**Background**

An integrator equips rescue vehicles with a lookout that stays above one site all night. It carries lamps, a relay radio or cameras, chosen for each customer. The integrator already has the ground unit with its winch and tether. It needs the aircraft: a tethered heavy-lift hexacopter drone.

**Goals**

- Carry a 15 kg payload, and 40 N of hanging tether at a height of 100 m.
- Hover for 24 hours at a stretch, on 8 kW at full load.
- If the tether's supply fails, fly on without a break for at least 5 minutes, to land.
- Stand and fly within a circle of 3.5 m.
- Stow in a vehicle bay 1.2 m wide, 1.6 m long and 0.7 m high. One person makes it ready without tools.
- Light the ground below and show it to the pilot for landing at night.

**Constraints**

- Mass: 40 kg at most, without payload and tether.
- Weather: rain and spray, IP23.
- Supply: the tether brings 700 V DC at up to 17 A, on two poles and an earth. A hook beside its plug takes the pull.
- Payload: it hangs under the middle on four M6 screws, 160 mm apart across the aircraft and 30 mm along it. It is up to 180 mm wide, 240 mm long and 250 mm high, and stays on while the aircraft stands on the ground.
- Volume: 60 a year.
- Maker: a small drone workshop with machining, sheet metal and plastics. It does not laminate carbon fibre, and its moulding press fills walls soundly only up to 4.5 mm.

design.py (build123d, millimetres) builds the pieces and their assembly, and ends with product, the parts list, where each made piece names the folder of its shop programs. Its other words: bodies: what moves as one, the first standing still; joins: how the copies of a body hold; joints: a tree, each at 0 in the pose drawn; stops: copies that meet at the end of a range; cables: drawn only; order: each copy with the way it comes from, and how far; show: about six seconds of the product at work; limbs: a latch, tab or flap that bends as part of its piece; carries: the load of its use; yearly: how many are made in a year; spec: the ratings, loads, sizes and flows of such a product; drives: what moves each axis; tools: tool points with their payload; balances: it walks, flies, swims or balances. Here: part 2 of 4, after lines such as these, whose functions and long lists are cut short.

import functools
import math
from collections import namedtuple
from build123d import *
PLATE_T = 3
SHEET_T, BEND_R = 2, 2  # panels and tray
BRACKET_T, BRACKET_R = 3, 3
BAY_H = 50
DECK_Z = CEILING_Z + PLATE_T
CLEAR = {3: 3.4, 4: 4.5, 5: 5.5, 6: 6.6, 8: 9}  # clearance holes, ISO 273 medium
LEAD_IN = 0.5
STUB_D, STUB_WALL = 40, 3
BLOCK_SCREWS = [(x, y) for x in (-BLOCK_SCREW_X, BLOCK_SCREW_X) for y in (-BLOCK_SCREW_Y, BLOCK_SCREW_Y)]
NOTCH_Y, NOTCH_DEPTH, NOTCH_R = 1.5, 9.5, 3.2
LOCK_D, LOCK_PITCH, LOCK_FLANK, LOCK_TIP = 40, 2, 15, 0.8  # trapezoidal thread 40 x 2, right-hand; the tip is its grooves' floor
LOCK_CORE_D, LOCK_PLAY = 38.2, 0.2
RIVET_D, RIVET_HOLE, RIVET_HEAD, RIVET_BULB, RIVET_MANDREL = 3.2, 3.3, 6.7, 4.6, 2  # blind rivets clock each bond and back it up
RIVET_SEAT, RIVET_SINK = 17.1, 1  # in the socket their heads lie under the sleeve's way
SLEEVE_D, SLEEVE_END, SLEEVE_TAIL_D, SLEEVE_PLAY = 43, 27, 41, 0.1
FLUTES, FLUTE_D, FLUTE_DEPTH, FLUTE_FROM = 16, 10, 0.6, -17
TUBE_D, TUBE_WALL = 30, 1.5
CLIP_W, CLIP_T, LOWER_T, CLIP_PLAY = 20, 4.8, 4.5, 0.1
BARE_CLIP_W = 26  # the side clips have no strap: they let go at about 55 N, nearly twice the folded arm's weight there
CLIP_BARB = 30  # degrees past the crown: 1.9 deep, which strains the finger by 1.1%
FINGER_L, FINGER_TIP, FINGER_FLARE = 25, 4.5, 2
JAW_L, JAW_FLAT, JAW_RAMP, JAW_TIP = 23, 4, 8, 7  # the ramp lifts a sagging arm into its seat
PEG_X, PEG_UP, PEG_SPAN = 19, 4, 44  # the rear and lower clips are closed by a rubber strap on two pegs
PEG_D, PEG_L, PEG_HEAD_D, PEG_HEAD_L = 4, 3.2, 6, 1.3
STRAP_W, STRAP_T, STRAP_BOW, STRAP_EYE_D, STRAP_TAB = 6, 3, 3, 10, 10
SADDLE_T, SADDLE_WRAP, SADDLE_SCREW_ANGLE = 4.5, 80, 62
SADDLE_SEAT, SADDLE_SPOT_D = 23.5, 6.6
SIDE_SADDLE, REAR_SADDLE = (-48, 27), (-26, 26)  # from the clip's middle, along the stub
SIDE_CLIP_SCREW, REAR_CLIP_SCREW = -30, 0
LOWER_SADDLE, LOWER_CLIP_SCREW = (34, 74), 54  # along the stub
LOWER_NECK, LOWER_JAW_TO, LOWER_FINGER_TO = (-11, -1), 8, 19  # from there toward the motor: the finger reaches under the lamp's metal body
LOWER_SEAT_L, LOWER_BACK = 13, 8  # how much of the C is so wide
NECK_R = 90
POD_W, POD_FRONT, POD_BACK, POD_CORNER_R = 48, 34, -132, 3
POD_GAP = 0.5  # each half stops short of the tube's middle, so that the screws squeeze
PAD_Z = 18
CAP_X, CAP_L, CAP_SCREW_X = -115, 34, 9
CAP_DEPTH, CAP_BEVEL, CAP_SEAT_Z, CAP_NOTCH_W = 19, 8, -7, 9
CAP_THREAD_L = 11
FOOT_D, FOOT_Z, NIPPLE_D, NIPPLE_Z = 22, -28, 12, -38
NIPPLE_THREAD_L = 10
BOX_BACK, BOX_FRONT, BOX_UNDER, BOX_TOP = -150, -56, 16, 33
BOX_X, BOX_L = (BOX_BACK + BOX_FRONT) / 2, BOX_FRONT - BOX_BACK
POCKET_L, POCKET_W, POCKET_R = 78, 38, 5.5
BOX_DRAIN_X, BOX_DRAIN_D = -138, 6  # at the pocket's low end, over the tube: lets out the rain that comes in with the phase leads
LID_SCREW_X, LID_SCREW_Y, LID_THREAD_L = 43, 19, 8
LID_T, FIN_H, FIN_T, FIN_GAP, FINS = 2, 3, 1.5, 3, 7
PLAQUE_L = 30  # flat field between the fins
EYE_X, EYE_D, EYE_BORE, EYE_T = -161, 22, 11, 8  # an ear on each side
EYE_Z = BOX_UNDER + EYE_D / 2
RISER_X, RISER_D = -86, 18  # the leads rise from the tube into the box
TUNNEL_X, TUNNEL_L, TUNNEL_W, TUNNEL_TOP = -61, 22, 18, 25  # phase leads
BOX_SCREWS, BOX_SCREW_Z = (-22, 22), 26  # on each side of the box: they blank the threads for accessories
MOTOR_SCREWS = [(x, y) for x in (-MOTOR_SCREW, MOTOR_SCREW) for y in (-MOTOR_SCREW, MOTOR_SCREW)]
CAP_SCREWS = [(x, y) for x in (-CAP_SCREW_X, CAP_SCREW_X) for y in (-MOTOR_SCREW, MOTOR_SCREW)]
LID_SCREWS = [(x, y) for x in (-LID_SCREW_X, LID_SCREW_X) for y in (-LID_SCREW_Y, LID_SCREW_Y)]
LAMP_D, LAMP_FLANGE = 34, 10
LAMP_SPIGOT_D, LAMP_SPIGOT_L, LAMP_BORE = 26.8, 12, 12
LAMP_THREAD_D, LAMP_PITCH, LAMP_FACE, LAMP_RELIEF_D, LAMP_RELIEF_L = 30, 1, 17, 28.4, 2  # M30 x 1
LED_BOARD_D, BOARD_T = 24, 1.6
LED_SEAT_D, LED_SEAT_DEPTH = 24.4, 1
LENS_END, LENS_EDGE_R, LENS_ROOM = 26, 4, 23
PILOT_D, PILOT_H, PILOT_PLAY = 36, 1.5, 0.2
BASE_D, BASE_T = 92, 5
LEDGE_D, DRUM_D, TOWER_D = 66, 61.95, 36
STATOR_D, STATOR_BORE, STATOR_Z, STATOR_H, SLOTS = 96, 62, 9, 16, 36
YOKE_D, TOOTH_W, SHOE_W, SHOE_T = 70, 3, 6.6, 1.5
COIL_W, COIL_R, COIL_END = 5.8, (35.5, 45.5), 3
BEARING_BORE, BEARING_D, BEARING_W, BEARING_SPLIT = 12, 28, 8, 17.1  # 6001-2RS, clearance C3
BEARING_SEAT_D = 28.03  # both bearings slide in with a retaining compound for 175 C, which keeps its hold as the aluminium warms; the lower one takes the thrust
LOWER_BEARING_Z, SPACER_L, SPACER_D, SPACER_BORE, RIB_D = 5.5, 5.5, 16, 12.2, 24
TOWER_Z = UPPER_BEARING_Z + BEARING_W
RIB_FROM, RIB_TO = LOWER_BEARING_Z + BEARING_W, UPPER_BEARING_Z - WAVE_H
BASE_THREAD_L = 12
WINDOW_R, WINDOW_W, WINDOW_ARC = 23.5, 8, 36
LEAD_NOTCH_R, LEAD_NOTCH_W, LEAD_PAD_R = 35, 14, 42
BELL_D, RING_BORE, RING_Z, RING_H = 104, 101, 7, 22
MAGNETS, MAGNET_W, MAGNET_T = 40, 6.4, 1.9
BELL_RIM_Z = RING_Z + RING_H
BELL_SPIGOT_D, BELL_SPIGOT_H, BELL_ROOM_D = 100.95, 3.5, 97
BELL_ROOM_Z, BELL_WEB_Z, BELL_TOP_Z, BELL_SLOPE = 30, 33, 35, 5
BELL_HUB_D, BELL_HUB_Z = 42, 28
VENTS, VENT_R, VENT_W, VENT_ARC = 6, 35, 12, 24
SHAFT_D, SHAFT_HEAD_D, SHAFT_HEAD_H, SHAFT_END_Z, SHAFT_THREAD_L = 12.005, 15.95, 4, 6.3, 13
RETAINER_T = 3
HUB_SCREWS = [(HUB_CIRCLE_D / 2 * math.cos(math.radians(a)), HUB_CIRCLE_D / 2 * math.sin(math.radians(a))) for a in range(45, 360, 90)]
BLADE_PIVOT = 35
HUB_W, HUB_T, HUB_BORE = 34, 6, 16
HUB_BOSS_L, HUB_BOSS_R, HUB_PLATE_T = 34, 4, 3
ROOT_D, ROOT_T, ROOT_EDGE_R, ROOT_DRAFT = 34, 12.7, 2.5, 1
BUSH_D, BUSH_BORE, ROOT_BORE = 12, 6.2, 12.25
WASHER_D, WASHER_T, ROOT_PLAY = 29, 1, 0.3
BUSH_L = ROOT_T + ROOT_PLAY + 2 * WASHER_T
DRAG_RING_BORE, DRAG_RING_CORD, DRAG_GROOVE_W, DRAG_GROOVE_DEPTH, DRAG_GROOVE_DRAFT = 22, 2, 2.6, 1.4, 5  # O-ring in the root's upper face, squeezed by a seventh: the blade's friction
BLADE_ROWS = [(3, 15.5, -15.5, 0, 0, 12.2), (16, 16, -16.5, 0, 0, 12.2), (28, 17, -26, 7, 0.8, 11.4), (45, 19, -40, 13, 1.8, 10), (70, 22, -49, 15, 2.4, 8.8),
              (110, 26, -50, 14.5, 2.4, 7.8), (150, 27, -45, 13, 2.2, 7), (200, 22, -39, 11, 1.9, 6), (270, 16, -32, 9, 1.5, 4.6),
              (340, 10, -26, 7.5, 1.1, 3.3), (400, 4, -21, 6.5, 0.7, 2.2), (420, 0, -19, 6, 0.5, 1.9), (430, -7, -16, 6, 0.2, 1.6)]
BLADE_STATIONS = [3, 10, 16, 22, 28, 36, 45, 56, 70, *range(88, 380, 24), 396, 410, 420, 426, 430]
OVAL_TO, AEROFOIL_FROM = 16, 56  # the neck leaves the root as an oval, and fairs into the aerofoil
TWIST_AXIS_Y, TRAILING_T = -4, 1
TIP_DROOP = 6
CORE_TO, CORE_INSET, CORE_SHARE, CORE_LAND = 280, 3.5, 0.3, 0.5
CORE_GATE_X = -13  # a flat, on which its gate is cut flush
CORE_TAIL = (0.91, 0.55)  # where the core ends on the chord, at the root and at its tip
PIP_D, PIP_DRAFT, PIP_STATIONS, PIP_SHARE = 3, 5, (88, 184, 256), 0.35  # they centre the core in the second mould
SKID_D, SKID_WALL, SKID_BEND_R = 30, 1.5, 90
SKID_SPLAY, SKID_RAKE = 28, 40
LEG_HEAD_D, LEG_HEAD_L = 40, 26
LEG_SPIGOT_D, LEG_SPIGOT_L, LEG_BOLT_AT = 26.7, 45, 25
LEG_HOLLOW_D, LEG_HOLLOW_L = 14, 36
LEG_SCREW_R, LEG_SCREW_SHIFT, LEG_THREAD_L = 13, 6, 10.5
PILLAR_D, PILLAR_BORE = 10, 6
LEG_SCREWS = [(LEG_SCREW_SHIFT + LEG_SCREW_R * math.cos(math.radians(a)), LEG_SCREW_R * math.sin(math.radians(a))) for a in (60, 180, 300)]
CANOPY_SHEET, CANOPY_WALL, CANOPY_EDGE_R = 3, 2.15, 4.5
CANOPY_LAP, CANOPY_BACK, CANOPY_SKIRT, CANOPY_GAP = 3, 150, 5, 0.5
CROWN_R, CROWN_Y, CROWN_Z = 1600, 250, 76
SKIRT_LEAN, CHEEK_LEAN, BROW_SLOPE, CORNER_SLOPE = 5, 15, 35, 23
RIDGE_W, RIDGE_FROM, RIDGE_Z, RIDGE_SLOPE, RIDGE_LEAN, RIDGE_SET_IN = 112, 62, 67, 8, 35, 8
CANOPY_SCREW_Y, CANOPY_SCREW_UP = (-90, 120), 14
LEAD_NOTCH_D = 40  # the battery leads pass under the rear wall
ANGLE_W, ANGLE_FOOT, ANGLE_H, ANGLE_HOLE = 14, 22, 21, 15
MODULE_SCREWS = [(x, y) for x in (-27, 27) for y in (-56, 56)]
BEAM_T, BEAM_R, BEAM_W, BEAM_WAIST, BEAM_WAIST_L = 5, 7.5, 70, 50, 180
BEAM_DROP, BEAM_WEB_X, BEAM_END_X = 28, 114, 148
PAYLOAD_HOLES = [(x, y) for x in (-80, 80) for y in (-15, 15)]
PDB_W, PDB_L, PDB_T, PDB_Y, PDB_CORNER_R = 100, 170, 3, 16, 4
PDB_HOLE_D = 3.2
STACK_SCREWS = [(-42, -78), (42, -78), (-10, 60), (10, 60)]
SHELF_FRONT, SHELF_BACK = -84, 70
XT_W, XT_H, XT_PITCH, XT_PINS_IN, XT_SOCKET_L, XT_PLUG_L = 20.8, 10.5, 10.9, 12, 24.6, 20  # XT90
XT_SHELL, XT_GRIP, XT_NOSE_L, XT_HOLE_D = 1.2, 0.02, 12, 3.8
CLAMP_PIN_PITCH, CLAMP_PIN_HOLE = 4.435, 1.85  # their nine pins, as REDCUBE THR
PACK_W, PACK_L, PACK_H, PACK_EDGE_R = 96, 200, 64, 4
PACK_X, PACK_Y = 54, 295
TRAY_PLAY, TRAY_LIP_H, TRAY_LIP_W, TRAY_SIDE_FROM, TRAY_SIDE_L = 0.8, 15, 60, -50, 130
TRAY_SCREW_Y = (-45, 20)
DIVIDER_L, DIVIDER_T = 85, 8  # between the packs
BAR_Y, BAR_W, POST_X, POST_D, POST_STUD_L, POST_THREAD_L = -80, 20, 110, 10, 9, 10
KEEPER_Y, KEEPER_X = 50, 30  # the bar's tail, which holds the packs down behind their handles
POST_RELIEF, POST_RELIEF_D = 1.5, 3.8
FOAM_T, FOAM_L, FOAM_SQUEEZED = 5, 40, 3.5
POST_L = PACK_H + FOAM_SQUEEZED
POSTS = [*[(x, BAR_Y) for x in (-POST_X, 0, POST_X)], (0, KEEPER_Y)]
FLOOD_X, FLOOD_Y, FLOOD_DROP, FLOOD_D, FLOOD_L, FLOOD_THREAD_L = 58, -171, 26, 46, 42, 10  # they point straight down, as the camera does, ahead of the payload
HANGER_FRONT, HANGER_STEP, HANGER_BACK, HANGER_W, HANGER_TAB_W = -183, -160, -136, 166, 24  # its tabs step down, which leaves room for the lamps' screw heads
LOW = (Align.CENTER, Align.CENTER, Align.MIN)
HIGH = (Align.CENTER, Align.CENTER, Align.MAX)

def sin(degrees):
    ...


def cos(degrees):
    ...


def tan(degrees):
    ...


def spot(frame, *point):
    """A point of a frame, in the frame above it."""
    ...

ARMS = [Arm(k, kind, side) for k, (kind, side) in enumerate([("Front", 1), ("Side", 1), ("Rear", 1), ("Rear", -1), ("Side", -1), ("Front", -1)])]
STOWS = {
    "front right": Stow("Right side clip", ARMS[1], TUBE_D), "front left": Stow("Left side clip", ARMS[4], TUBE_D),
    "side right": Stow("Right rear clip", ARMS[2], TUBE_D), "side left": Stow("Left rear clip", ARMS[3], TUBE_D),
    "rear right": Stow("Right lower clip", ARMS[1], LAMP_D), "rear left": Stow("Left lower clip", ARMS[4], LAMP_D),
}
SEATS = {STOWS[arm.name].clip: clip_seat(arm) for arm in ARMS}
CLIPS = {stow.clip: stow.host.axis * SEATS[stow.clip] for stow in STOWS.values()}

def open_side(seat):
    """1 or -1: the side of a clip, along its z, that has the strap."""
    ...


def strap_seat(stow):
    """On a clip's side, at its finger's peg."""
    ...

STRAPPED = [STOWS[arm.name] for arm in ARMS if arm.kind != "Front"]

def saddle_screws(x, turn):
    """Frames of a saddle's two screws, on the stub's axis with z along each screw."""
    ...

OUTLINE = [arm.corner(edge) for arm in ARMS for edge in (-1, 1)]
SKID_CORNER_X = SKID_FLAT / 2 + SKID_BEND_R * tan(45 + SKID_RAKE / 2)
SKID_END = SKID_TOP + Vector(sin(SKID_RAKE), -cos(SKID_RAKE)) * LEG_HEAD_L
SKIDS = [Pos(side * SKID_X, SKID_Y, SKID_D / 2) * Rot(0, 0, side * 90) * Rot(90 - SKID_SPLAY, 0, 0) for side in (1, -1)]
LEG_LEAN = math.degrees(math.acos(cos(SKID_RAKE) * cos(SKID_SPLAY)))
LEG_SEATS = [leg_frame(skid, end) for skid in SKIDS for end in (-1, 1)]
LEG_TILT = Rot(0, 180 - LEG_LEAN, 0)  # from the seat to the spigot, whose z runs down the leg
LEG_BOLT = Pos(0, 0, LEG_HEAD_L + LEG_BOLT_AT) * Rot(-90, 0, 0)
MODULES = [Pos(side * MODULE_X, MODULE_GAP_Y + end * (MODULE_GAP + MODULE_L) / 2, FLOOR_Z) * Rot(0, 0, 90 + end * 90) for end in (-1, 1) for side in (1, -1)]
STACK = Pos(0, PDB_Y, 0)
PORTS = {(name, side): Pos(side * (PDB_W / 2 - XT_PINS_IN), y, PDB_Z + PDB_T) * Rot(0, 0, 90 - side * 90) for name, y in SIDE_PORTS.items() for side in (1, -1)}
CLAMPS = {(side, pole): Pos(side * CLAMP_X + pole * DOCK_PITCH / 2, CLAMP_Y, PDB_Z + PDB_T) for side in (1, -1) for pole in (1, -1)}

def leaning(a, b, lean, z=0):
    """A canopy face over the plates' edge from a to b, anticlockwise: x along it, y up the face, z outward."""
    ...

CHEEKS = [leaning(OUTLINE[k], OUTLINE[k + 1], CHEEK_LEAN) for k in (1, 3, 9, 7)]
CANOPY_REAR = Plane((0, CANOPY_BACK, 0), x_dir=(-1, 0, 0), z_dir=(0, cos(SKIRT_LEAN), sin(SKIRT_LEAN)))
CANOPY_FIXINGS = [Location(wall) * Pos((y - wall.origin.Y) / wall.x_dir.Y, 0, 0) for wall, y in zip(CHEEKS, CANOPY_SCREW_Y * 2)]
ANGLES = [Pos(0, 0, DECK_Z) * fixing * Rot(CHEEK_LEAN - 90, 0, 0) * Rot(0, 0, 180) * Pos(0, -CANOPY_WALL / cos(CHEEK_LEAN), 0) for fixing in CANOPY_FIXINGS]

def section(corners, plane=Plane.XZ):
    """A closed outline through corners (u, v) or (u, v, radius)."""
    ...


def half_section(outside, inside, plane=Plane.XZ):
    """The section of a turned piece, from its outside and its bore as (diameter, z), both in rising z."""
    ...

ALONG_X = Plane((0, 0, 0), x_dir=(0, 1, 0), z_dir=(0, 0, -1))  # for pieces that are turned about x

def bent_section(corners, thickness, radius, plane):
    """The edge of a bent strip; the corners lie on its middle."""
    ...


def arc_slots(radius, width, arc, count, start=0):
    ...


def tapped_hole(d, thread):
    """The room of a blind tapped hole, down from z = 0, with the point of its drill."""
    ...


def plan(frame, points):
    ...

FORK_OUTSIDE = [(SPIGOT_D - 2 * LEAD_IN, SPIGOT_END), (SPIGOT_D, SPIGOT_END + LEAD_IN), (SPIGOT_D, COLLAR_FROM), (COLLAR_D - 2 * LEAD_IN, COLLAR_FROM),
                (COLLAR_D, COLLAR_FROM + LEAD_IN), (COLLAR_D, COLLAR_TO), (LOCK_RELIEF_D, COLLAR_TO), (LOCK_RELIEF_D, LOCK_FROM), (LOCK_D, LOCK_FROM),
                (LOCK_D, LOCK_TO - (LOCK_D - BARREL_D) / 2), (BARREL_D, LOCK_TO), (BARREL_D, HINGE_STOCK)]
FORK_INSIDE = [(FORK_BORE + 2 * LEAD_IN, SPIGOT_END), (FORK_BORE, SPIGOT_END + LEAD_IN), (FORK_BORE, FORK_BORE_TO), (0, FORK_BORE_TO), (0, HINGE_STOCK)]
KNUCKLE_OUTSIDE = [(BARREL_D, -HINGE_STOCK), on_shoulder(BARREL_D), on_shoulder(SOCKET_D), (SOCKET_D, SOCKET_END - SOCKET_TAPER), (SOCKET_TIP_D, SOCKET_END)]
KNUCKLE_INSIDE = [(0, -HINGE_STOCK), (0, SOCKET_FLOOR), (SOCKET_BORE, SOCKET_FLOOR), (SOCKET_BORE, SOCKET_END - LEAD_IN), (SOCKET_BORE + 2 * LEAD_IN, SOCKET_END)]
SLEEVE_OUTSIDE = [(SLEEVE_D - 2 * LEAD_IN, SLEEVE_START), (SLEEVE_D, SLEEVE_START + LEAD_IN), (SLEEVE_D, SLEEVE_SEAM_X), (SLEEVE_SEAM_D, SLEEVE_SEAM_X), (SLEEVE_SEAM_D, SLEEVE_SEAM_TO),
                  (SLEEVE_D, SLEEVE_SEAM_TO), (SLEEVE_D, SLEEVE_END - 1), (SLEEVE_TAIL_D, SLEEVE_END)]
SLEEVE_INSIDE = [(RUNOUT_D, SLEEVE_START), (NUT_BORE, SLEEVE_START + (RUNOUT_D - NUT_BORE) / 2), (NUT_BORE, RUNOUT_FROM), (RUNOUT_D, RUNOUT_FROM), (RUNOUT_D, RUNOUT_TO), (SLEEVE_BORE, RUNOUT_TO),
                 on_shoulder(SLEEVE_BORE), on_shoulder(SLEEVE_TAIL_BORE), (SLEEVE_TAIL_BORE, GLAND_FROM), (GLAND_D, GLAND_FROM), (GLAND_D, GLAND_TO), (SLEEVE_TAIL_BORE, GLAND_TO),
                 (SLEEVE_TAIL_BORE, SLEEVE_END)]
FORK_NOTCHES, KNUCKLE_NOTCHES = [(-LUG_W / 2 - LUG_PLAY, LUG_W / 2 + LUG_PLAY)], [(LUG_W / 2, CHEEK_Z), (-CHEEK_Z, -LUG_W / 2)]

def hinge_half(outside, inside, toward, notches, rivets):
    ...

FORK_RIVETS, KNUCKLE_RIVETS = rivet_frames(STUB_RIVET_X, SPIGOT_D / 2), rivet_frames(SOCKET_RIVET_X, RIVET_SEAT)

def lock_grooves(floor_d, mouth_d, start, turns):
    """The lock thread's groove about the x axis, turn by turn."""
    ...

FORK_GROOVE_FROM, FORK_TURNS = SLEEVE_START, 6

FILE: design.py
BACKLASH = 2 * LOCK_TIP + (LOCK_D + LOCK_PLAY - LOCK_CORE_D) * tan(LOCK_FLANK) - LOCK_PITCH
SLEEVE_GROOVE_FROM, SLEEVE_TURNS = FORK_GROOVE_FROM - (LOCK_PITCH - BACKLASH) / 2, 7  # it is tight: its shoulder is seated, and its flanks pull on the fork's


def make_fork():
    with BuildPart() as part:
        add(hinge_half(FORK_OUTSIDE, FORK_INSIDE, -1, FORK_NOTCHES, FORK_RIVETS))
        for groove in lock_grooves(LOCK_CORE_D, LOCK_D + LOCK_PLAY, FORK_GROOVE_FROM, FORK_TURNS):
            add(groove, mode=Mode.SUBTRACT)
    return part.part


def make_knuckle():
    with BuildPart() as part:
        add(hinge_half(KNUCKLE_OUTSIDE, KNUCKLE_INSIDE, 1, KNUCKLE_NOTCHES, KNUCKLE_RIVETS))
        with Locations(*KNUCKLE_RIVETS):
            add(turned([(RIVET_D, -RIVET_SINK), (RIVET_HEAD, 0), (2 * RIVET_HEAD - RIVET_D, RIVET_SINK)], [(0, -RIVET_SINK), (0, RIVET_SINK)]), mode=Mode.SUBTRACT)  # 120 degrees
    return part.part


FLUTE_CIRCLE_R = SLEEVE_D / 2 + FLUTE_D / 2 - FLUTE_DEPTH


def make_lock_sleeve():
    with BuildPart() as part:
        revolve(half_section(SLEEVE_OUTSIDE, SLEEVE_INSIDE, ALONG_X), Axis.X)
        with BuildSketch(Plane.YZ.offset(FLUTE_FROM)):
            with PolarLocations(FLUTE_CIRCLE_R, FLUTES):
                Circle(FLUTE_D / 2)
        extrude(amount=SLEEVE_END - FLUTE_FROM, mode=Mode.SUBTRACT)
        for groove in lock_grooves(LOCK_D + LOCK_PLAY, LOCK_CORE_D, SLEEVE_GROOVE_FROM, SLEEVE_TURNS):
            add(groove, mode=Mode.SUBTRACT)
    return part.part


# ---- Clips
def ramp_y(grips, x):
    """The jaw's face, at x from the clip's middle."""
    return -(grips + CLIP_PLAY) / 2 - (x - JAW_FLAT) * tan(JAW_RAMP)


def clip_outline(grips, wall, foot=()):
    """A C round the origin, open toward +x. Its finger closes past the crown; a foot may reach down from it to the stub."""
    r, big = (grips + CLIP_PLAY) / 2, (grips + CLIP_PLAY) / 2 + wall
    barb, tip = (r * sin(CLIP_BARB), r * cos(CLIP_BARB)), ramp_y(grips, JAW_L)
    with BuildSketch() as sketch:
        with BuildLine():
            ThreePointArc((0, -r), (-r, 0), barb)
            Polyline(barb, (FINGER_L, r + FINGER_FLARE), (FINGER_L, r + FINGER_FLARE + FINGER_TIP), (0, big))
            ThreePointArc((0, big), (-big * sin(45), big * cos(45)), (-big, 0))
            if not foot:
                RadiusArc((-big, 0), (0, -big), -big)
            Polyline(*([(-big, 0), *foot] if foot else [(0, -big)]), (JAW_L, tip - JAW_TIP - FINGER_TIP * bool(foot)), (JAW_L, tip), (JAW_FLAT, -r), (0, -r))
        make_face()
        fillet([*sketch.vertices().group_by(Axis.X)[-1], sketch.vertices().sort_by_distance((JAW_L, tip, 0))[0]], FINGER_TIP / 3)
    return sketch.sketch


def strap_outline():
    """Its eyes lie at the origin and below it; the tab is the grip."""
    with BuildSketch() as sketch:
        with BuildLine(mode=Mode.PRIVATE) as middle:
            ThreePointArc((0, 0), (STRAP_BOW, -PEG_SPAN / 2), (0, -PEG_SPAN))
        SlotArc(middle.edge(), STRAP_W)
        SlotCenterPoint((0, STRAP_TAB / 2), (0, STRAP_TAB), STRAP_W)
        with Locations((0, 0), (0, -PEG_SPAN)):
            Circle(STRAP_EYE_D / 2)
            Circle(PEG_D / 2, mode=Mode.SUBTRACT)
    return sketch.sketch


def make_clip_strap():
    with BuildPart() as part:
        extrude(strap_outline(), STRAP_T / 2, both=True)
    return part.part


def pegs(stow, room=False):
    """A clip's two pegs; or the room that the strap's eyes need to come off."""
    head = PEG_L + PEG_HEAD_L
    peg = turned([(PEG_D, 0), (PEG_D, PEG_L), (PEG_HEAD_D, PEG_L), (PEG_D, head)], [(0, 0), (0, head)])
    with BuildPart() as part, Locations(strap_seat(stow)), Locations((0, 0), (0, -PEG_SPAN)), Locations(Rot(0, 90 - 90 * open_side(SEATS[stow.clip]), 0)):
        add(turned([(STRAP_EYE_D + 2, 0), (STRAP_EYE_D + 2, CLIP_W)], [(0, 0), (0, CLIP_W)]) if room else peg)
    return part.part


def saddle(stub_frame, ends, turn):
    with BuildPart() as part:
        with BuildSketch(Plane(stub_frame * Pos(ends[0], 0, 0) * Rot(turn, 0, 0) * Location(Plane.YZ))):
            Circle(STUB_D / 2 + SADDLE_T)
            Polygon((0, 0), (STUB_D * sin(SADDLE_WRAP), STUB_D * cos(SADDLE_WRAP)), (0, 2 * STUB_D), (-STUB_D * sin(SADDLE_WRAP), STUB_D * cos(SADDLE_WRAP)), align=None, mode=Mode.INTERSECT)
        extrude(amount=ends[1] - ends[0])
    return part.part


def saddle_holes(stub_frame, x, turn):
    """The stub's room, and the holes and seats of two screws."""
    with BuildPart() as part, Locations(stub_frame):
        Cylinder(STUB_D / 2, 4 * x, rotation=(0, 90, 0))
        with Locations(*saddle_screws(x, turn)):
            Cylinder(CLEAR[3] / 2, STUB_D / 2 + SADDLE_T, align=LOW)
            with Locations((0, 0, SADDLE_SEAT)):
                Cylinder(SADDLE_SPOT_D / 2, CLIP_W, align=LOW)
    return part.part


def upper_clip(stow, ends, screw):
    seat = SEATS[stow.clip]
    x, _, z = seat.position
    foot, under = z - STUB_D / 4, -(TUBE_D + CLIP_PLAY) / 2 - LEAD_IN
    tubes_way = [(-3 * JAW_L, 0), (-3 * JAW_L, under), (JAW_FLAT, under), (2 * JAW_L, ramp_y(TUBE_D, 2 * JAW_L) - LEAD_IN), (2 * JAW_L, 0)]
    with BuildPart() as part:
        add(saddle(seat.inverse(), (x + ends[0], x + ends[1]), 0))
        extrude(section(tubes_way, Plane.XY), 2 * STUB_D, both=True, mode=Mode.SUBTRACT)
        extrude(clip_outline(TUBE_D, CLIP_T, [(-TUBE_D / 2 - CLIP_T - foot / 8, -foot), (JAW_L / 2, -foot)]), (CLIP_W if stow in STRAPPED else BARE_CLIP_W) / 2, both=True)
        add(saddle_holes(seat.inverse(), x + screw, 0), mode=Mode.SUBTRACT)
        with Locations(*[CLIPS[stow.clip].inverse() * rivet for rivet in stow.host.stub_rivets]):
            Cylinder(RIVET_HEAD / 2 + 1, 3 * SADDLE_T, mode=Mode.SUBTRACT)
        if stow in STRAPPED:
            add(pegs(stow, room=True), mode=Mode.SUBTRACT)
            add(pegs(stow))
    return part.part


def lower_clip(stow):
    seat = SEATS[stow.clip]
    stub_frame, big, side = seat.inverse(), (LAMP_D + CLIP_PLAY) / 2 + LOWER_T, open_side(seat)
    heel, toe = (spot(stub_frame, x, 0, -STUB_D / 2 + SHEET_T) for x in (LOWER_SADDLE[0] + 2, LOWER_SADDLE[1] - 2))
    front, back = (side * z for z in LOWER_NECK)  # the neck keeps clear of the motor
    with BuildPart() as part:
        add(saddle(stub_frame, LOWER_SADDLE, 180))
        with BuildSketch(Plane.XY.offset(front)):
            with BuildLine():
                Polyline((toe.X, toe.Y), (heel.X, heel.Y), (1 - big, -1), (0, 0), (0, 1 - big), (LOWER_SEAT_L, 1 - big))
                RadiusArc((LOWER_SEAT_L, 1 - big), (toe.X, toe.Y), -NECK_R)
            make_face()
            Circle(big - LOWER_T / 2, mode=Mode.SUBTRACT)
            add(clip_outline(LAMP_D, LOWER_T))
        extrude(amount=back - front)
        for to, above in ((LOWER_JAW_TO, big - 1.5), (LOWER_FINGER_TO, LOWER_BACK)):
            with BuildSketch(Plane.XY.offset(back)):
                add(clip_outline(LAMP_D, LOWER_T))
                with Locations((LOWER_SEAT_L, -above)):
                    Rectangle(2 * big, 3 * big, align=(Align.MAX, Align.MIN), mode=Mode.INTERSECT)
            extrude(amount=side * to - back)
        add(pegs(stow))
        add(saddle_holes(stub_frame, LOWER_CLIP_SCREW, 180), mode=Mode.SUBTRACT)
    return part.part


def make_right_side_clip():
    return upper_clip(STOWS["front right"], SIDE_SADDLE, SIDE_CLIP_SCREW)


def make_left_side_clip():
    return upper_clip(STOWS["front left"], SIDE_SADDLE, SIDE_CLIP_SCREW)


def make_right_rear_clip():
    return upper_clip(STOWS["side right"], REAR_SADDLE, REAR_CLIP_SCREW)


def make_left_rear_clip():
    return upper_clip(STOWS["side left"], REAR_SADDLE, REAR_CLIP_SCREW)


def make_right_lower_clip():
    return lower_clip(STOWS["rear right"])


def make_left_lower_clip():
    return lower_clip(STOWS["rear left"])


# ---- Pod
def pod_outline(back, front):
    with BuildSketch() as sketch:
        with Locations(((back + front) / 2, 0)):
            RectangleRounded(front - back, POD_W, POD_CORNER_R)
    return sketch.sketch


def side_view():
    """The clamp, the motor's pad, the box, and the lashing ears at its inner end."""
    with BuildSketch(Plane.XZ) as sketch:
        Polygon((POD_BACK, POD_GAP), (POD_FRONT, POD_GAP), (POD_FRONT, PAD_Z), (BOX_FRONT, PAD_Z), (BOX_FRONT, BOX_TOP), (BOX_BACK, BOX_TOP), (BOX_BACK, BOX_UNDER), (POD_BACK, BOX_UNDER), align=None)
        with Locations((EYE_X, EYE_Z)):
            Circle(EYE_D / 2)
            Rectangle(BOX_BACK - EYE_X, EYE_D, align=(Align.MIN, Align.CENTER))
            Circle(EYE_BORE / 2, mode=Mode.SUBTRACT)
    return sketch.sketch


BOX_HOLES = [Pos(BOX_X + x, side * POD_W / 2, BOX_SCREW_Z) * Rot(-side * 90, 0, 0) for side in (1, -1) for x in BOX_SCREWS]


def make_pod_body():
    with BuildPart() as part:
        extrude(side_view(), POD_W / 2, both=True)
        fillet(part.edges().filter_by(Axis.Z).group_by(Axis.X)[-1], POD_CORNER_R)
        with BuildSketch():
            with Locations((BOX_BACK, 0)):
                RectangleRounded(POCKET_W, POD_W - 2 * EYE_T, POCKET_R, align=(Align.MAX, Align.CENTER))
        extrude(amount=EYE_Z + EYE_D, mode=Mode.SUBTRACT)
        Cylinder(TUBE_D / 2, -2 * BOX_BACK, rotation=(0, 90, 0), mode=Mode.SUBTRACT)
        with BuildSketch(Plane.XY.offset(PAD_Z)):
            with Locations((BOX_X, 0)):
                RectangleRounded(POCKET_L, POCKET_W, POCKET_R)
        extrude(amount=BOX_TOP, mode=Mode.SUBTRACT)
        with BuildSketch():
            with Locations((TUNNEL_X, 0)):
                RectangleRounded(TUNNEL_L, TUNNEL_W, POCKET_R)
            with Locations((RISER_X, 0)):
                Circle(RISER_D / 2)
            with Locations((BOX_DRAIN_X, 0)):
                Circle(BOX_DRAIN_D / 2)
        extrude(amount=TUNNEL_TOP, mode=Mode.SUBTRACT)
        with Locations((0, 0, PAD_Z)):
            Cylinder((PILOT_D + PILOT_PLAY) / 2, PILOT_H + PILOT_PLAY, align=HIGH, mode=Mode.SUBTRACT)
        with Locations(*MOTOR_SCREWS):
            Hole(CLEAR[4] / 2)
        with Locations(Pos(CAP_X, 0, POD_GAP) * Rot(180, 0, 0)), Locations(*CAP_SCREWS):
            add(tapped_hole(4, CAP_THREAD_L), mode=Mode.SUBTRACT)
        with Locations((BOX_X, 0, BOX_TOP)), Locations(*LID_SCREWS):
            add(tapped_hole(3, LID_THREAD_L), mode=Mode.SUBTRACT)
        with Locations(*BOX_HOLES):
            Cylinder(3 / 2, (POD_W - POCKET_W) / 2, align=HIGH, mode=Mode.SUBTRACT)  # M3
    return part.part


def pod_cap(length, screws):
    """The lower half of a tube clamp, with notches for its screw heads."""
    with BuildPart() as part:
        extrude(Plane.XY.offset(-CAP_DEPTH) * pod_outline(-length / 2, length / 2), CAP_DEPTH - POD_GAP)
        for side in (-1, 1):
            bevel = [(side * POD_W / 2, CAP_BEVEL - CAP_DEPTH), (side * POD_W / 2, -CAP_DEPTH), (side * (POD_W / 2 - CAP_BEVEL), -CAP_DEPTH)]
            extrude(section(bevel, Plane.YZ), length, both=True, mode=Mode.SUBTRACT)
        Cylinder(TUBE_D / 2, length, rotation=(0, 90, 0), mode=Mode.SUBTRACT)
        with BuildSketch(Plane.XY.offset(CAP_SEAT_Z)):
            with Locations(*[(x, y + math.copysign(CAP_NOTCH_W / 2, y)) for x, y in screws]):
                SlotCenterToCenter(CAP_NOTCH_W, CAP_NOTCH_W, rotation=90)
        extrude(amount=-CAP_DEPTH, mode=Mode.SUBTRACT)
        with Locations(*screws):
            Hole(CLEAR[4] / 2)
    return part.part


def make_clamp_cap():
    return pod_cap(CAP_L, CAP_SCREWS)


def make_keel():
    with BuildPart() as part:
        add(pod_cap(2 * POD_FRONT, MOTOR_SCREWS))
        with Locations((0, 0, -CAP_DEPTH)):
            Cylinder(FOOT_D / 2, -CAP_DEPTH - FOOT_Z, align=HIGH)
            Cylinder(NIPPLE_D / 2, -CAP_DEPTH - NIPPLE_Z, align=HIGH)
        with Locations(Pos(0, 0, NIPPLE_Z) * Rot(180, 0, 0)):
            add(tapped_hole(5, NIPPLE_THREAD_L), mode=Mode.SUBTRACT)  # takes an accessory
    return part.part


FIELD_L = 2 * LID_SCREW_X - 8  # the fins stop short of the screws


def make_controller_lid():
    with BuildPart() as part:
        extrude(pod_outline(-BOX_L / 2, BOX_L / 2), LID_T)
        with BuildSketch(Plane.XY.offset(LID_T)):
            with GridLocations(0, FIN_T + FIN_GAP, 1, FINS):
                Rectangle(FIELD_L, FIN_T)
            Rectangle(PLAQUE_L, FINS * (FIN_T + FIN_GAP) - FIN_GAP)
            fillet(vertices().filter_by(lambda v: abs(abs(v.X) - PLAQUE_L / 2) < 0.01), FIN_GAP / 2 - 0.01)
        extrude(amount=FIN_H)
        with Locations(*LID_SCREWS):
            Hole(CLEAR[3] / 2)
    return part.part


LAMP_OUTSIDE = [(LAMP_SPIGOT_D - 2 * LEAD_IN, -LAMP_SPIGOT_L), (LAMP_SPIGOT_D, LEAD_IN - LAMP_SPIGOT_L), (LAMP_SPIGOT_D, 0), (LAMP_D, 0), (LAMP_D, LAMP_FLANGE),
                (LAMP_RELIEF_D, LAMP_FLANGE), (LAMP_RELIEF_D, LAMP_FLANGE + LAMP_RELIEF_L), (LAMP_THREAD_D, LAMP_FLANGE + LAMP_RELIEF_L),
                (LAMP_THREAD_D, LAMP_FACE - LAMP_PITCH), (LAMP_THREAD_D - 2 * LAMP_PITCH, LAMP_FACE)]
LAMP_INSIDE = [(LAMP_BORE, -LAMP_SPIGOT_L), (LAMP_BORE, LAMP_FACE - LED_SEAT_DEPTH), (LED_SEAT_D, LAMP_FACE - LED_SEAT_DEPTH), (LED_SEAT_D, LAMP_FACE)]
LENS_THREAD_TO = LAMP_FACE + LAMP_PITCH
LENS_OUTSIDE = [(LAMP_D, LAMP_FLANGE), (LAMP_D, LENS_END, LENS_EDGE_R), (0, LENS_END)]
LENS_INSIDE = [(LAMP_THREAD_D, LAMP_FLANGE), (LAMP_THREAD_D, LENS_THREAD_TO), (LAMP_THREAD_D - LAMP_PITCH, LENS_THREAD_TO), (LAMP_THREAD_D - LAMP_PITCH, LENS_ROOM), (0, LENS_ROOM)]


def turned(outside, inside):
    with BuildPart() as part:
        revolve(half_section(outside, inside), Axis.Z)
    return part.part


def make_lamp_body():
    return turned(LAMP_OUTSIDE, LAMP_INSIDE)


def make_lamp_lens():
    return turned(LENS_OUTSIDE, LENS_INSIDE)


def make_lamp_board():
    with BuildPart() as part:
        Cylinder(LED_BOARD_D / 2, BOARD_T, align=LOW)
    return part.part


# ---- Motor
BASE_OUTSIDE = [(PILOT_D, -PILOT_H), (PILOT_D, 0), (BASE_D, 0), (BASE_D, BASE_T - 1), (BASE_D - 2, BASE_T), (LEDGE_D, BASE_T), (LEDGE_D, STATOR_Z), (DRUM_D, STATOR_Z),
                (DRUM_D, STATOR_Z + STATOR_H - LEAD_IN), (DRUM_D - 2 * LEAD_IN, STATOR_Z + STATOR_H), (TOWER_D, STATOR_Z + STATOR_H), (TOWER_D, TOWER_Z)]
BASE_INSIDE = [(BEARING_D + 2 * LEAD_IN, -PILOT_H), (BEARING_SEAT_D, LEAD_IN - PILOT_H), (BEARING_SEAT_D, RIB_FROM), (RIB_D, RIB_FROM),
               (RIB_D, RIB_TO), (BEARING_SEAT_D, RIB_TO), (BEARING_SEAT_D, TOWER_Z - LEAD_IN), (BEARING_D + 2 * LEAD_IN, TOWER_Z)]
BELL_OUTSIDE = [(BELL_SPIGOT_D - 2 * LEAD_IN, BELL_RIM_Z - BELL_SPIGOT_H), (BELL_SPIGOT_D, BELL_RIM_Z - BELL_SPIGOT_H + LEAD_IN), (BELL_SPIGOT_D, BELL_RIM_Z), (BELL_D, BELL_RIM_Z),
                (BELL_D, BELL_ROOM_Z), (BELL_D - 2 * BELL_SLOPE, BELL_WEB_Z), (BELL_HUB_D + 2 * (BELL_TOP_Z - BELL_WEB_Z), BELL_WEB_Z), (BELL_HUB_D, BELL_TOP_Z)]
BELL_INSIDE = [(BELL_ROOM_D, BELL_RIM_Z - BELL_SPIGOT_H), (BELL_ROOM_D, BELL_ROOM_Z), (BELL_HUB_D, BELL_ROOM_Z), (BELL_HUB_D, BELL_HUB_Z), (SPACER_D, BELL_HUB_Z), (SPACER_D, TOWER_Z),
               (BEARING_BORE, TOWER_Z), (BEARING_BORE, BELL_TOP_Z - LEAD_IN), (BEARING_BORE + 2 * LEAD_IN, BELL_TOP_Z)]
SHAFT_TOP = BELL_TOP_Z + SHAFT_HEAD_H
SHAFT_OUTSIDE = [(SHAFT_D - 2 * LEAD_IN, SHAFT_END_Z), (SHAFT_D, SHAFT_END_Z + LEAD_IN), (SHAFT_D, BELL_TOP_Z), (SHAFT_HEAD_D, BELL_TOP_Z), (SHAFT_HEAD_D, SHAFT_TOP - LEAD_IN), (SHAFT_HEAD_D - 2 * LEAD_IN, SHAFT_TOP)]


def make_motor_base():
    with BuildPart() as part:
        revolve(half_section(BASE_OUTSIDE, BASE_INSIDE), Axis.Z)
        extrude(arc_slots(WINDOW_R, WINDOW_W, WINDOW_ARC, 4), TOWER_Z, mode=Mode.SUBTRACT)
        with BuildSketch():
            with Locations((-BASE_D / 2, 0)):
                RectangleRounded(BASE_D - 2 * LEAD_NOTCH_R, LEAD_NOTCH_W, NOTCH_R)
        extrude(amount=BASE_T, mode=Mode.SUBTRACT)
        with Locations(Rot(180, 0, 0)), Locations(*MOTOR_SCREWS):
            add(tapped_hole(4, BASE_THREAD_L), mode=Mode.SUBTRACT)
    return part.part


def make_bell():
    with BuildPart() as part:
        revolve(half_section(BELL_OUTSIDE, BELL_INSIDE), Axis.Z)
        extrude(arc_slots(VENT_R, VENT_W, VENT_ARC, VENTS, 180 / VENTS), BELL_TOP_Z, mode=Mode.SUBTRACT)
        with Locations(*HUB_SCREWS):
            Hole(4 / 2)  # M4
    return part.part


def make_motor_shaft():
    with BuildPart() as part:
        revolve(half_section(SHAFT_OUTSIDE, [(0, SHAFT_END_Z), (0, SHAFT_TOP)]), Axis.Z)
        with Locations(Pos(0, 0, SHAFT_END_Z) * Rot(180, 0, 0)):
            add(tapped_hole(5, SHAFT_THREAD_L), mode=Mode.SUBTRACT)
    return part.part


def sleeve(d, bore, length):
    with BuildPart() as part:
        Cylinder(d / 2, length, align=LOW)
        Hole(bore / 2)
    return part.part


def make_bearing_spacer():
    return sleeve(SPACER_D, SPACER_BORE, SPACER_L)


def make_retainer():
    return sleeve(SPACER_D, CLEAR[5], RETAINER_T)


def make_stator_core():
    with BuildPart() as part:
        with BuildSketch(Plane.XY.offset(STATOR_Z)):
            Circle(YOKE_D / 2)
            with PolarLocations(STATOR_D / 2, SLOTS):
                Rectangle((STATOR_D - STATOR_BORE) / 2, TOOTH_W, align=(Align.MAX, Align.CENTER))
                Rectangle(SHOE_T, SHOE_W, align=(Align.MAX, Align.CENTER))
            Circle(STATOR_BORE / 2, mode=Mode.SUBTRACT)
        extrude(amount=STATOR_H)
    return part.part


def make_stator_winding():
    with BuildPart() as coil:
        with BuildSketch(Plane.YZ.offset(COIL_R[0])):
            with Locations((0, STATOR_Z + STATOR_H / 2)):
                Rectangle(COIL_W, STATOR_H + 2 * COIL_END)
                chamfer(vertices(), COIL_END / 2)
                Rectangle(TOOTH_W, STATOR_H, mode=Mode.SUBTRACT)
        extrude(amount=COIL_R[1] - COIL_R[0])
    with BuildPart() as part:
        with PolarLocations(0, SLOTS):
            add(coil.part)
        with Locations((0, 0, STATOR_Z - COIL_END + 0.5)):  # the links from coil to coil, and the pad where the phases leave
            add(sleeve(2 * COIL_R[0] + 6, 2 * COIL_R[0] + 2, COIL_END / 2))
        with Locations((-LEAD_PAD_R, 0, 1)):
            Box(LEAD_PAD_R - COIL_R[0] - 1, LEAD_NOTCH_W - 3, STATOR_Z - COIL_END, align=(Align.MIN, Align.CENTER, Align.MIN))
    return part.part


def make_magnet_ring():
    with BuildPart() as part:
        with Locations((0, 0, RING_Z)):
            add(sleeve(BELL_D, RING_BORE, RING_H))
        with BuildSketch(Plane.XY.offset(STATOR_Z)):
            with PolarLocations(RING_BORE / 2 - MAGNET_T, MAGNETS):
                Rectangle(MAGNET_T + 0.5, MAGNET_W, align=(Align.MIN, Align.CENTER))
        extrude(amount=STATOR_H)
    return part.part


# ---- Propeller
def hub_outline():
    with BuildSketch() as sketch:
        SlotCenterToCenter(2 * BLADE_PIVOT, HUB_W)
    return sketch.sketch


def make_hub():
    with BuildPart() as part:
        extrude(hub_outline(), HUB_T)
        with BuildSketch(Plane.XY.offset(HUB_T)):
            RectangleRounded(HUB_BOSS_L, HUB_W, HUB_BOSS_R)
        extrude(amount=BUSH_L)
        Hole(HUB_BORE / 2)
        with Locations(*HUB_SCREWS):
            Hole(CLEAR[4] / 2)
        with Locations((-BLADE_PIVOT, 0), (BLADE_PIVOT, 0)):
            Hole(6 / 2)  # M6
    return part.part


def make_hub_plate():
    with BuildPart() as part:
        extrude(hub_outline(), HUB_PLATE_T)
        Hole(HUB_BORE / 2)
        with Locations(*HUB_SCREWS):
            Hole(CLEAR[4] / 2)
        with Locations((-BLADE_PIVOT, 0), (BLADE_PIVOT, 0)):
            Hole(BUSH_BORE / 2)
    return part.part


def make_blade_bush():
    return sleeve(BUSH_D, BUSH_BORE, BUSH_L)


def make_friction_washer():
    return sleeve(WASHER_D, ROOT_BORE, WASHER_T)


def blade_row(x):
    """Leading edge, trailing edge, pitch, camber and thickness at x, on curves that never overshoot the rows."""
    rates = [[(v - u) / (b[0] - a[0]) for u, v in zip(a, b)] for a, b in zip(BLADE_ROWS, BLADE_ROWS[1:])]
    slopes = [rates[0], *([2 * p * q / (p + q) if p * q > 0 else 0 for p, q in zip(a, b)] for a, b in zip(rates, rates[1:])), rates[-1]]
    k = max(k for k, row in enumerate(BLADE_ROWS[:-1]) if row[0] <= x)
    h = BLADE_ROWS[k + 1][0] - BLADE_ROWS[k][0]
    t = (x - BLADE_ROWS[k][0]) / h
    return [(1 + 2 * t) * (1 - t) ** 2 * a + t * (1 - t) ** 2 * h * p + t * t * (3 - 2 * t) * b + t * t * (t - 1) * h * q
            for a, b, p, q in zip(BLADE_ROWS[k], BLADE_ROWS[k + 1], slopes[k], slopes[k + 1])][1:]


def camber_point(x, share):
    """(y, z) of the blade's middle surface, a share of the chord behind the leading edge."""
    leading, trailing, pitch, camber, _ = blade_row(x)
    y = leading + (trailing - leading) * share
    arch = 4 * camber * share * (1 - share)
    return y, (y - TWIST_AXIS_Y) * tan(pitch) + arch - TIP_DROOP * (x / BLADE_STATIONS[-1]) ** 2

def eased(t):
    t = min(max(t, 0), 1)
    return t * t * (3 - 2 * t)


def aerofoil(x, nose, tail, thickness):
    """A section at x, between two shares of the chord."""
    faired = eased((x - OVAL_TO) / (AEROFOIL_FROM - OVAL_TO))
    points = []
    for angle in range(-90, 91, 9):  # from the trailing edge under the blade, round the nose and back over it
        root = sin(angle)
        y, z = camber_point(x, nose + (tail - nose) * root ** 2)
        foil = root * (1 - root ** 2) / 0.77  # fullest at a third of the chord
        oval = sin(2 * angle) * (1 + 0.3 * cos(2 * angle) ** 2) / 2
        points.append((x, y, z + (faired * foil + (1 - faired) * oval) * (thickness - TRAILING_T / 2) + root * TRAILING_T / 2))
    skin = Edge.make_spline([Vector(point) for point in points], parameters=list(range(len(points))))
    return Face(Wire([skin, Edge.make_line(points[-1], points[0])]))


def core_section(x):
    leading, trailing, _, _, thickness = blade_row(x)
    tail = CORE_TAIL[0] + (CORE_TAIL[1] - CORE_TAIL[0]) * x / CORE_TO
    return aerofoil(x, CORE_INSET / (leading - trailing), tail, CORE_SHARE * thickness + CORE_LAND)


def blade_body(sections, root_d, root_t, edge_r):
    """Sections faired into a round root, with the eye through it."""
    lean, top = tan(ROOT_DRAFT), root_t / 2
    with BuildPart() as part:
        loft(sections)
        revolve(half_section([(root_d - root_t * lean, -top, edge_r), (root_d, 0), (root_d - root_t * lean, top, edge_r)], [(0, -top), (0, top)]), Axis.Z)
        revolve(half_section([(ROOT_BORE + 2 * ROOT_T * lean, -ROOT_T), (ROOT_BORE, 0), (ROOT_BORE + 2 * ROOT_T * lean, ROOT_T)], [(0, -ROOT_T), (0, ROOT_T)]), Axis.Z, mode=Mode.SUBTRACT)
    return part.part


@functools.cache
def whole_blade():
    lean, top = DRAG_GROOVE_DEPTH * tan(DRAG_GROOVE_DRAFT), ROOT_T / 2
    with BuildPart() as part:
        add(blade_body([aerofoil(x, 0, 1, blade_row(x)[-1]) for x in BLADE_STATIONS], ROOT_D, ROOT_T, ROOT_EDGE_R))
        inner, outer = ((DRAG_RING_BORE + DRAG_RING_CORD + side * DRAG_GROOVE_W) / 2 for side in (-1, 1))
        floor = top - DRAG_GROOVE_DEPTH
        revolve(section([(inner, top), (inner + lean, floor, 0.5), (outer - lean, floor, 0.5), (outer, top)]), Axis.Z, mode=Mode.SUBTRACT)
    return part.part


@functools.cache
def core_stock():
    """The core, with its pips still too long."""
    root_t, tip_d = CORE_SHARE * ROOT_T + CORE_LAND, PIP_D - ROOT_T * tan(PIP_DRAFT)
    with BuildPart() as part:
        add(blade_body([core_section(x) for x in BLADE_STATIONS if x <= CORE_TO], ROOT_D - 2 * CORE_INSET, root_t, CORE_LAND))
        split(bisect_by=Plane.YZ.offset(CORE_GATE_X))
        with Locations(*[(x, *camber_point(x, PIP_SHARE)) for x in PIP_STATIONS]):
            add(turned([(tip_d, -ROOT_T / 2), (PIP_D, 0), (tip_d, ROOT_T / 2)], [(0, -ROOT_T / 2), (0, ROOT_T / 2)]))
    return part.part


@functools.cache
def blade_shot(mode):
    """The core is what the blade shares with its stock; the skin is the rest."""
    with BuildPart() as part:
        add(whole_blade())
        add(core_stock(), mode=mode)
    return part.part


def other_hand(piece):
    with BuildPart() as part:
        add(piece)
        mirror(about=Plane.XZ, mode=Mode.REPLACE)
    return part.part


def make_blade_core_ccw():
    return blade_shot(Mode.INTERSECT)


def make_blade_core_cw():
    return other_hand(make_blade_core_ccw())


def make_blade_ccw():
    return blade_shot(Mode.SUBTRACT)


def make_blade_cw():
    return other_hand(make_blade_ccw())


# ---- Landing gear
LEG_DOWN = Vector(sin(SKID_RAKE), -cos(SKID_RAKE))


def make_skid():
    with BuildPart() as part:
        with BuildLine() as path:
            FilletPolyline((-SKID_END.X, SKID_END.Y), (-SKID_CORNER_X, 0), (SKID_CORNER_X, 0), SKID_END, radius=SKID_BEND_R)
        with BuildSketch(Plane(SKID_END, z_dir=LEG_DOWN)):
            Circle(SKID_D / 2)
            Circle(SKID_D / 2 - SKID_WALL, mode=Mode.SUBTRACT)
        sweep(path=path.line)
        for bolt in SKID_BOLTS:
            with Locations(bolt):
                Cylinder(CLEAR[5] / 2, 2 * SKID_D, mode=Mode.SUBTRACT)
    return part.part


SKID_BOLTS = [SKIDS[0].inverse() * seat * LEG_TILT * LEG_BOLT for seat in LEG_SEATS[:2]]
LEG_END = LEG_HEAD_L + LEG_SPIGOT_L
LEG_START = -LEG_HEAD_D / 2 * tan(LEG_LEAN) - 1
LEG_OUTSIDE = [(LEG_HEAD_D, LEG_START), (LEG_HEAD_D, LEG_HEAD_L - 4), (LEG_HEAD_D - 8, LEG_HEAD_L), (LEG_SPIGOT_D, LEG_HEAD_L), (LEG_SPIGOT_D, LEG_END - 1), (LEG_SPIGOT_D - 2, LEG_END)]
LEG_INSIDE = [(0, LEG_START), (0, LEG_END - LEG_HOLLOW_L - LEG_HOLLOW_D / 2 / tan(70)), (LEG_HOLLOW_D, LEG_END - LEG_HOLLOW_L), (LEG_HOLLOW_D, LEG_END)]


def make_leg_spigot():
    seat = LEG_TILT.inverse()
    with BuildPart() as part:
        revolve(half_section(LEG_OUTSIDE, LEG_INSIDE), Axis.Z)
        split(bisect_by=Plane(seat), keep=Keep.BOTTOM)
        with Locations(seat), Locations(*LEG_SCREWS):
            add(tapped_hole(5, LEG_THREAD_L), mode=Mode.SUBTRACT)
        with Locations(LEG_BOLT):
            Cylinder(CLEAR[5] / 2, SKID_D, mode=Mode.SUBTRACT)
    return part.part


def make_pillar():
    return sleeve(PILLAR_D, PILLAR_BORE, BAY_H)


# ---- Canopy
def faceted(faces, inset, crowned):
    """The room behind some planes, set in by inset, with its edges rounded."""
    with BuildPart() as part:
        with Locations((0, 0, -2 * CANOPY_EDGE_R)):
            Box(CROWN_R / 2, CROWN_R / 2, 2 * CROWN_Z, align=LOW)
        for face in faces:
            split(bisect_by=face.offset(-inset), keep=Keep.BOTTOM)
        if crowned:
            with Locations(Pos(0, CROWN_Y, CROWN_Z - CROWN_R) * Rot(0, 90, 0)):
                Sphere(CROWN_R - inset, mode=Mode.INTERSECT)
        fillet(part.edges().filter_by(lambda edge: edge.bounding_box().max.Z > -CANOPY_EDGE_R), CANOPY_EDGE_R - inset)
    return part.part


@functools.cache
def canopy_body(inset):
    brow = [(OUTLINE[11], OUTLINE[0], BROW_SLOPE), (OUTLINE[0], OUTLINE[1], CORNER_SLOPE), (OUTLINE[10], OUTLINE[11], CORNER_SLOPE)]
    hood = [*CHEEKS, CANOPY_REAR, *[leaning(a, b, SKIRT_LEAN) for a, b, _ in brow], *[leaning(a, b, 90 - slope, CANOPY_SKIRT) for a, b, slope in brow]]
    ridge = [Plane((0, RIDGE_FROM, RIDGE_Z), z_dir=(0, -sin(RIDGE_SLOPE), cos(RIDGE_SLOPE))), Plane((0, RIDGE_FROM, RIDGE_Z), z_dir=(0, -cos(RIDGE_LEAN), sin(RIDGE_LEAN))),
             *[Plane((side * RIDGE_W / 2, 0, CROWN_Z), z_dir=(side * cos(SKIRT_LEAN), 0, sin(SKIRT_LEAN))) for side in (-1, 1)], CANOPY_REAR.offset(-RIDGE_SET_IN)]
    with BuildPart() as part:
        add(faceted(hood, inset, True))
        add(faceted(ridge, inset, False))
    return part.part


CANOPY_HOLES = [fixing * Pos(0, CANOPY_SCREW_UP, 0) for fixing in CANOPY_FIXINGS]
LEAD_NOTCHES = [Location(CANOPY_REAR) * Pos(side * PACK_X, CANOPY_GAP, 0) for side in (1, -1)]


def make_canopy():
    with BuildPart() as part:
        add(canopy_body(0))
        add(canopy_body(CANOPY_WALL), mode=Mode.SUBTRACT)
        split(bisect_by=Plane.XY.offset(CANOPY_GAP))
        with Locations(*CANOPY_HOLES):
            Cylinder(CLEAR[3] / 2, 4 * CANOPY_WALL, mode=Mode.SUBTRACT)
        with Locations(*LEAD_NOTCHES):
            Cylinder(LEAD_NOTCH_D / 2, 4 * CANOPY_WALL, mode=Mode.SUBTRACT)
    return part.part


ANGLE_HEEL = (-BRACKET_T / 2 / tan(45 - CHEEK_LEAN / 2), BRACKET_T / 2)
ANGLE_MIDDLE = [(-ANGLE_FOOT, BRACKET_T / 2), ANGLE_HEEL, (ANGLE_HEEL[0] - ANGLE_H * sin(CHEEK_LEAN), ANGLE_HEEL[1] + ANGLE_H * cos(CHEEK_LEAN))]
ANGLE_TAP = ANGLES[0].inverse() * Pos(0, 0, DECK_Z) * CANOPY_HOLES[0] * Pos(0, 0, -CANOPY_WALL)


def make_canopy_angle():
    with BuildPart() as part:
        extrude(bent_section(ANGLE_MIDDLE, BRACKET_T, BRACKET_R, Plane.YZ), ANGLE_W / 2, both=True)
        with Locations((0, -ANGLE_HOLE, 0)):
            Cylinder(CLEAR[3] / 2, 2 * BRACKET_T, mode=Mode.SUBTRACT)
        with Locations(ANGLE_TAP):
            Cylinder(3 / 2, 3 * BRACKET_T, mode=Mode.SUBTRACT)  # M3
    return part.part


# ---- Brackets
BEAM_LOW = -BEAM_DROP - BEAM_T / 2
BEAM_MIDDLE = [(-BEAM_END_X, -BEAM_T / 2), (-BEAM_WEB_X, -BEAM_T / 2), (-BEAM_WEB_X, BEAM_LOW), (BEAM_WEB_X, BEAM_LOW), (BEAM_WEB_X, -BEAM_T / 2), (BEAM_END_X, -BEAM_T / 2)]
BEAM_SCREWS = [point for arm in (ARMS[1], ARMS[4]) for point in plan(arm.block, BLOCK_SCREWS[:2])]


def beam_waist():
    """Room on both edges for the intake's air, and for a driver on the converters' screws."""
    with BuildSketch() as sketch:
        with Locations((0, -BEAM_W), (0, BEAM_W)):
            RectangleRounded(BEAM_WAIST_L, 2 * BEAM_W - BEAM_WAIST, BEAM_R)
    return sketch.sketch


def make_payload_beam():
    with BuildPart() as part:
        extrude(bent_section(BEAM_MIDDLE, BEAM_T, BEAM_R, Plane.XZ), BEAM_W / 2, both=True)
        extrude(beam_waist(), -2 * BEAM_DROP, mode=Mode.SUBTRACT)
        with Locations(*PAYLOAD_HOLES):
            Hole(CLEAR[6] / 2)
        with Locations(*BEAM_SCREWS):
            Hole(CLEAR[4] / 2)
    return part.part


HANGER_MIDDLE = [(HANGER_BACK, -BRACKET_T / 2), (HANGER_STEP, -BRACKET_T / 2), (HANGER_STEP, BRACKET_T / 2 - FLOOD_DROP), (HANGER_FRONT, BRACKET_T / 2 - FLOOD_DROP)]
HANGER_SCREWS = [point for module in MODULES[:2] for point in plan(module, MODULE_SCREWS) if point[1] < HANGER_BACK]
HANGER_EDGE = HANGER_STEP + 1.5 * BRACKET_T + BRACKET_R  # the strip ends behind the tabs' bends


def make_lamp_hanger():
    with BuildPart() as part:
        with Locations((0, HANGER_EDGE, 0)):
            Box(HANGER_W, HANGER_BACK - HANGER_EDGE, BRACKET_T, align=(Align.CENTER, Align.MIN, Align.MAX))
        for side in (-1, 1):
            extrude(bent_section(HANGER_MIDDLE, BRACKET_T, BRACKET_R, Plane.YZ.offset(side * FLOOD_X)), HANGER_TAB_W / 2, both=True)
            with Locations((side * FLOOD_X, FLOOD_Y, -FLOOD_DROP)):
                Cylinder(CLEAR[5] / 2, 3 * BRACKET_T, mode=Mode.SUBTRACT)
        with Locations(*HANGER_SCREWS):
            Hole(CLEAR[4] / 2)
    return part.part


TRAY_WALL_X = PACK_X + PACK_W / 2 + TRAY_PLAY + SHEET_T / 2  # the middle of each lip
TRAY_WALL_Y = PACK_L / 2 + TRAY_PLAY + SHEET_T / 2
TRAY_FLAT_X, TRAY_FLAT_Y = (wall - 1.5 * SHEET_T - BEND_R for wall in (TRAY_WALL_X, TRAY_WALL_Y))


def tray_floor():
    with BuildSketch() as sketch:
        RectangleRounded(2 * TRAY_FLAT_X, 2 * TRAY_FLAT_Y, BEND_R)
        with Locations((0, BAR_Y)):
            SlotCenterToCenter(2 * POST_X, BAR_W - 4)
        with Locations(*POSTS, *[(0, y) for y in TRAY_SCREW_Y]):
            Circle(CLEAR[5] / 2, mode=Mode.SUBTRACT)
    return sketch.sketch


def make_battery_tray():
    with BuildPart() as part:
        extrude(tray_floor(), SHEET_T)
        for side in (-1, 1):
            for wall, plane, width in [(TRAY_WALL_X, Plane.XZ.offset(-TRAY_SIDE_FROM - TRAY_SIDE_L / 2), TRAY_SIDE_L), *[(TRAY_WALL_Y, Plane.YZ.offset(x), TRAY_LIP_W) for x in (-PACK_X, PACK_X)]]:
                lip = [(side * (wall - TRAY_LIP_H), SHEET_T / 2), (side * wall, SHEET_T / 2), (side * wall, TRAY_LIP_H)]
                extrude(bent_section(lip, SHEET_T, BEND_R, plane), width / 2, both=True)
    return part.part


def divider_outline():
    with BuildSketch() as sketch:
        with Locations((0, sum(TRAY_SCREW_Y) / 2)):
            SlotOverall(DIVIDER_L, 2 * (PACK_X - TRAY_PLAY) - PACK_W, rotation=90)
    return sketch.sketch


def make_pack_divider():
    with BuildPart() as part:
        extrude(divider_outline(), DIVIDER_T)
        with Locations(*[(0, y) for y in TRAY_SCREW_Y]):
            Hole(CLEAR[5] / 2)
    return part.part


def make_battery_bar():
    with BuildPart() as part:
        with BuildSketch():
            with Locations((0, BAR_Y)):
                SlotCenterToCenter(2 * POST_X, BAR_W)
                Rectangle(BAR_W, KEEPER_Y - BAR_Y, align=(Align.CENTER, Align.MIN))
            with Locations((0, KEEPER_Y)):
                SlotCenterToCenter(2 * KEEPER_X + FOAM_L, BAR_W)
            fillet(vertices().filter_by(lambda v: abs(abs(v.X) - BAR_W / 2) < 0.01), BAR_W / 4)
            with Locations(*POSTS):
                Circle(CLEAR[4] / 2, mode=Mode.SUBTRACT)
        extrude(amount=PLATE_T)
    return part.part


def make_bar_pad():
    with BuildPart() as part:
        with BuildSketch():
            RectangleRounded(FOAM_L, BAR_W, BEND_R)
        extrude(amount=FOAM_T)
    return part.part


POST_OUTSIDE = [(5 - 2 * LEAD_IN, -POST_STUD_L), (5, LEAD_IN - POST_STUD_L), (5, -POST_RELIEF), (POST_RELIEF_D, -POST_RELIEF), (POST_RELIEF_D, 0), (POST_D, 0), (POST_D, POST_L)]


def make_battery_post():
    with BuildPart() as part:
        revolve(half_section(POST_OUTSIDE, [(0, -POST_STUD_L), (0, POST_L)]), Axis.Z)
        with Locations((0, 0, POST_L)):
            add(tapped_hole(4, POST_THREAD_L), mode=Mode.SUBTRACT)
    return part.part


def make_distribution_board():
    with BuildPart() as part:
        with BuildSketch():
            RectangleRounded(PDB_W, PDB_L, PDB_CORNER_R)
            with Locations(*STACK_SCREWS):
                Circle(PDB_HOLE_D / 2, mode=Mode.SUBTRACT)
            with Locations(*[point for port in PORTS.values() for point in plan(STACK.inverse() * port, [(0, -XT_PITCH / 2), (0, XT_PITCH / 2)])]):
                Circle(XT_HOLE_D / 2, mode=Mode.SUBTRACT)
            pins = [(x * CLAMP_PIN_PITCH, y * CLAMP_PIN_PITCH) for x in (-1, 0, 1) for y in (-1, 0, 1)]
            with Locations(*[point for clamp in CLAMPS.values() for point in plan(STACK.inverse() * clamp, pins)]):
                Circle(CLAMP_PIN_HOLE / 2, mode=Mode.SUBTRACT)
        extrude(amount=PDB_T)
    return part.part


def make_controller_plate():
    with BuildPart() as part:
        with BuildSketch():
            with Locations((0, (SHELF_FRONT + SHELF_BACK) / 2)):
                RectangleRounded(PDB_W, SHELF_BACK - SHELF_FRONT, PDB_CORNER_R)
            with Locations(*STACK_SCREWS):
                Circle(CLEAR[3] / 2, mode=Mode.SUBTRACT)
        extrude(amount=SHEET_T)
    return part.part


# ---- Bought units
def case(size, radius=3):
    with BuildPart() as part:
        Box(*size, align=LOW)
        fillet(part.edges().filter_by(Axis.Z), radius)
        chamfer(part.edges().group_by(Axis.Z)[-1], 1)
    return part.part
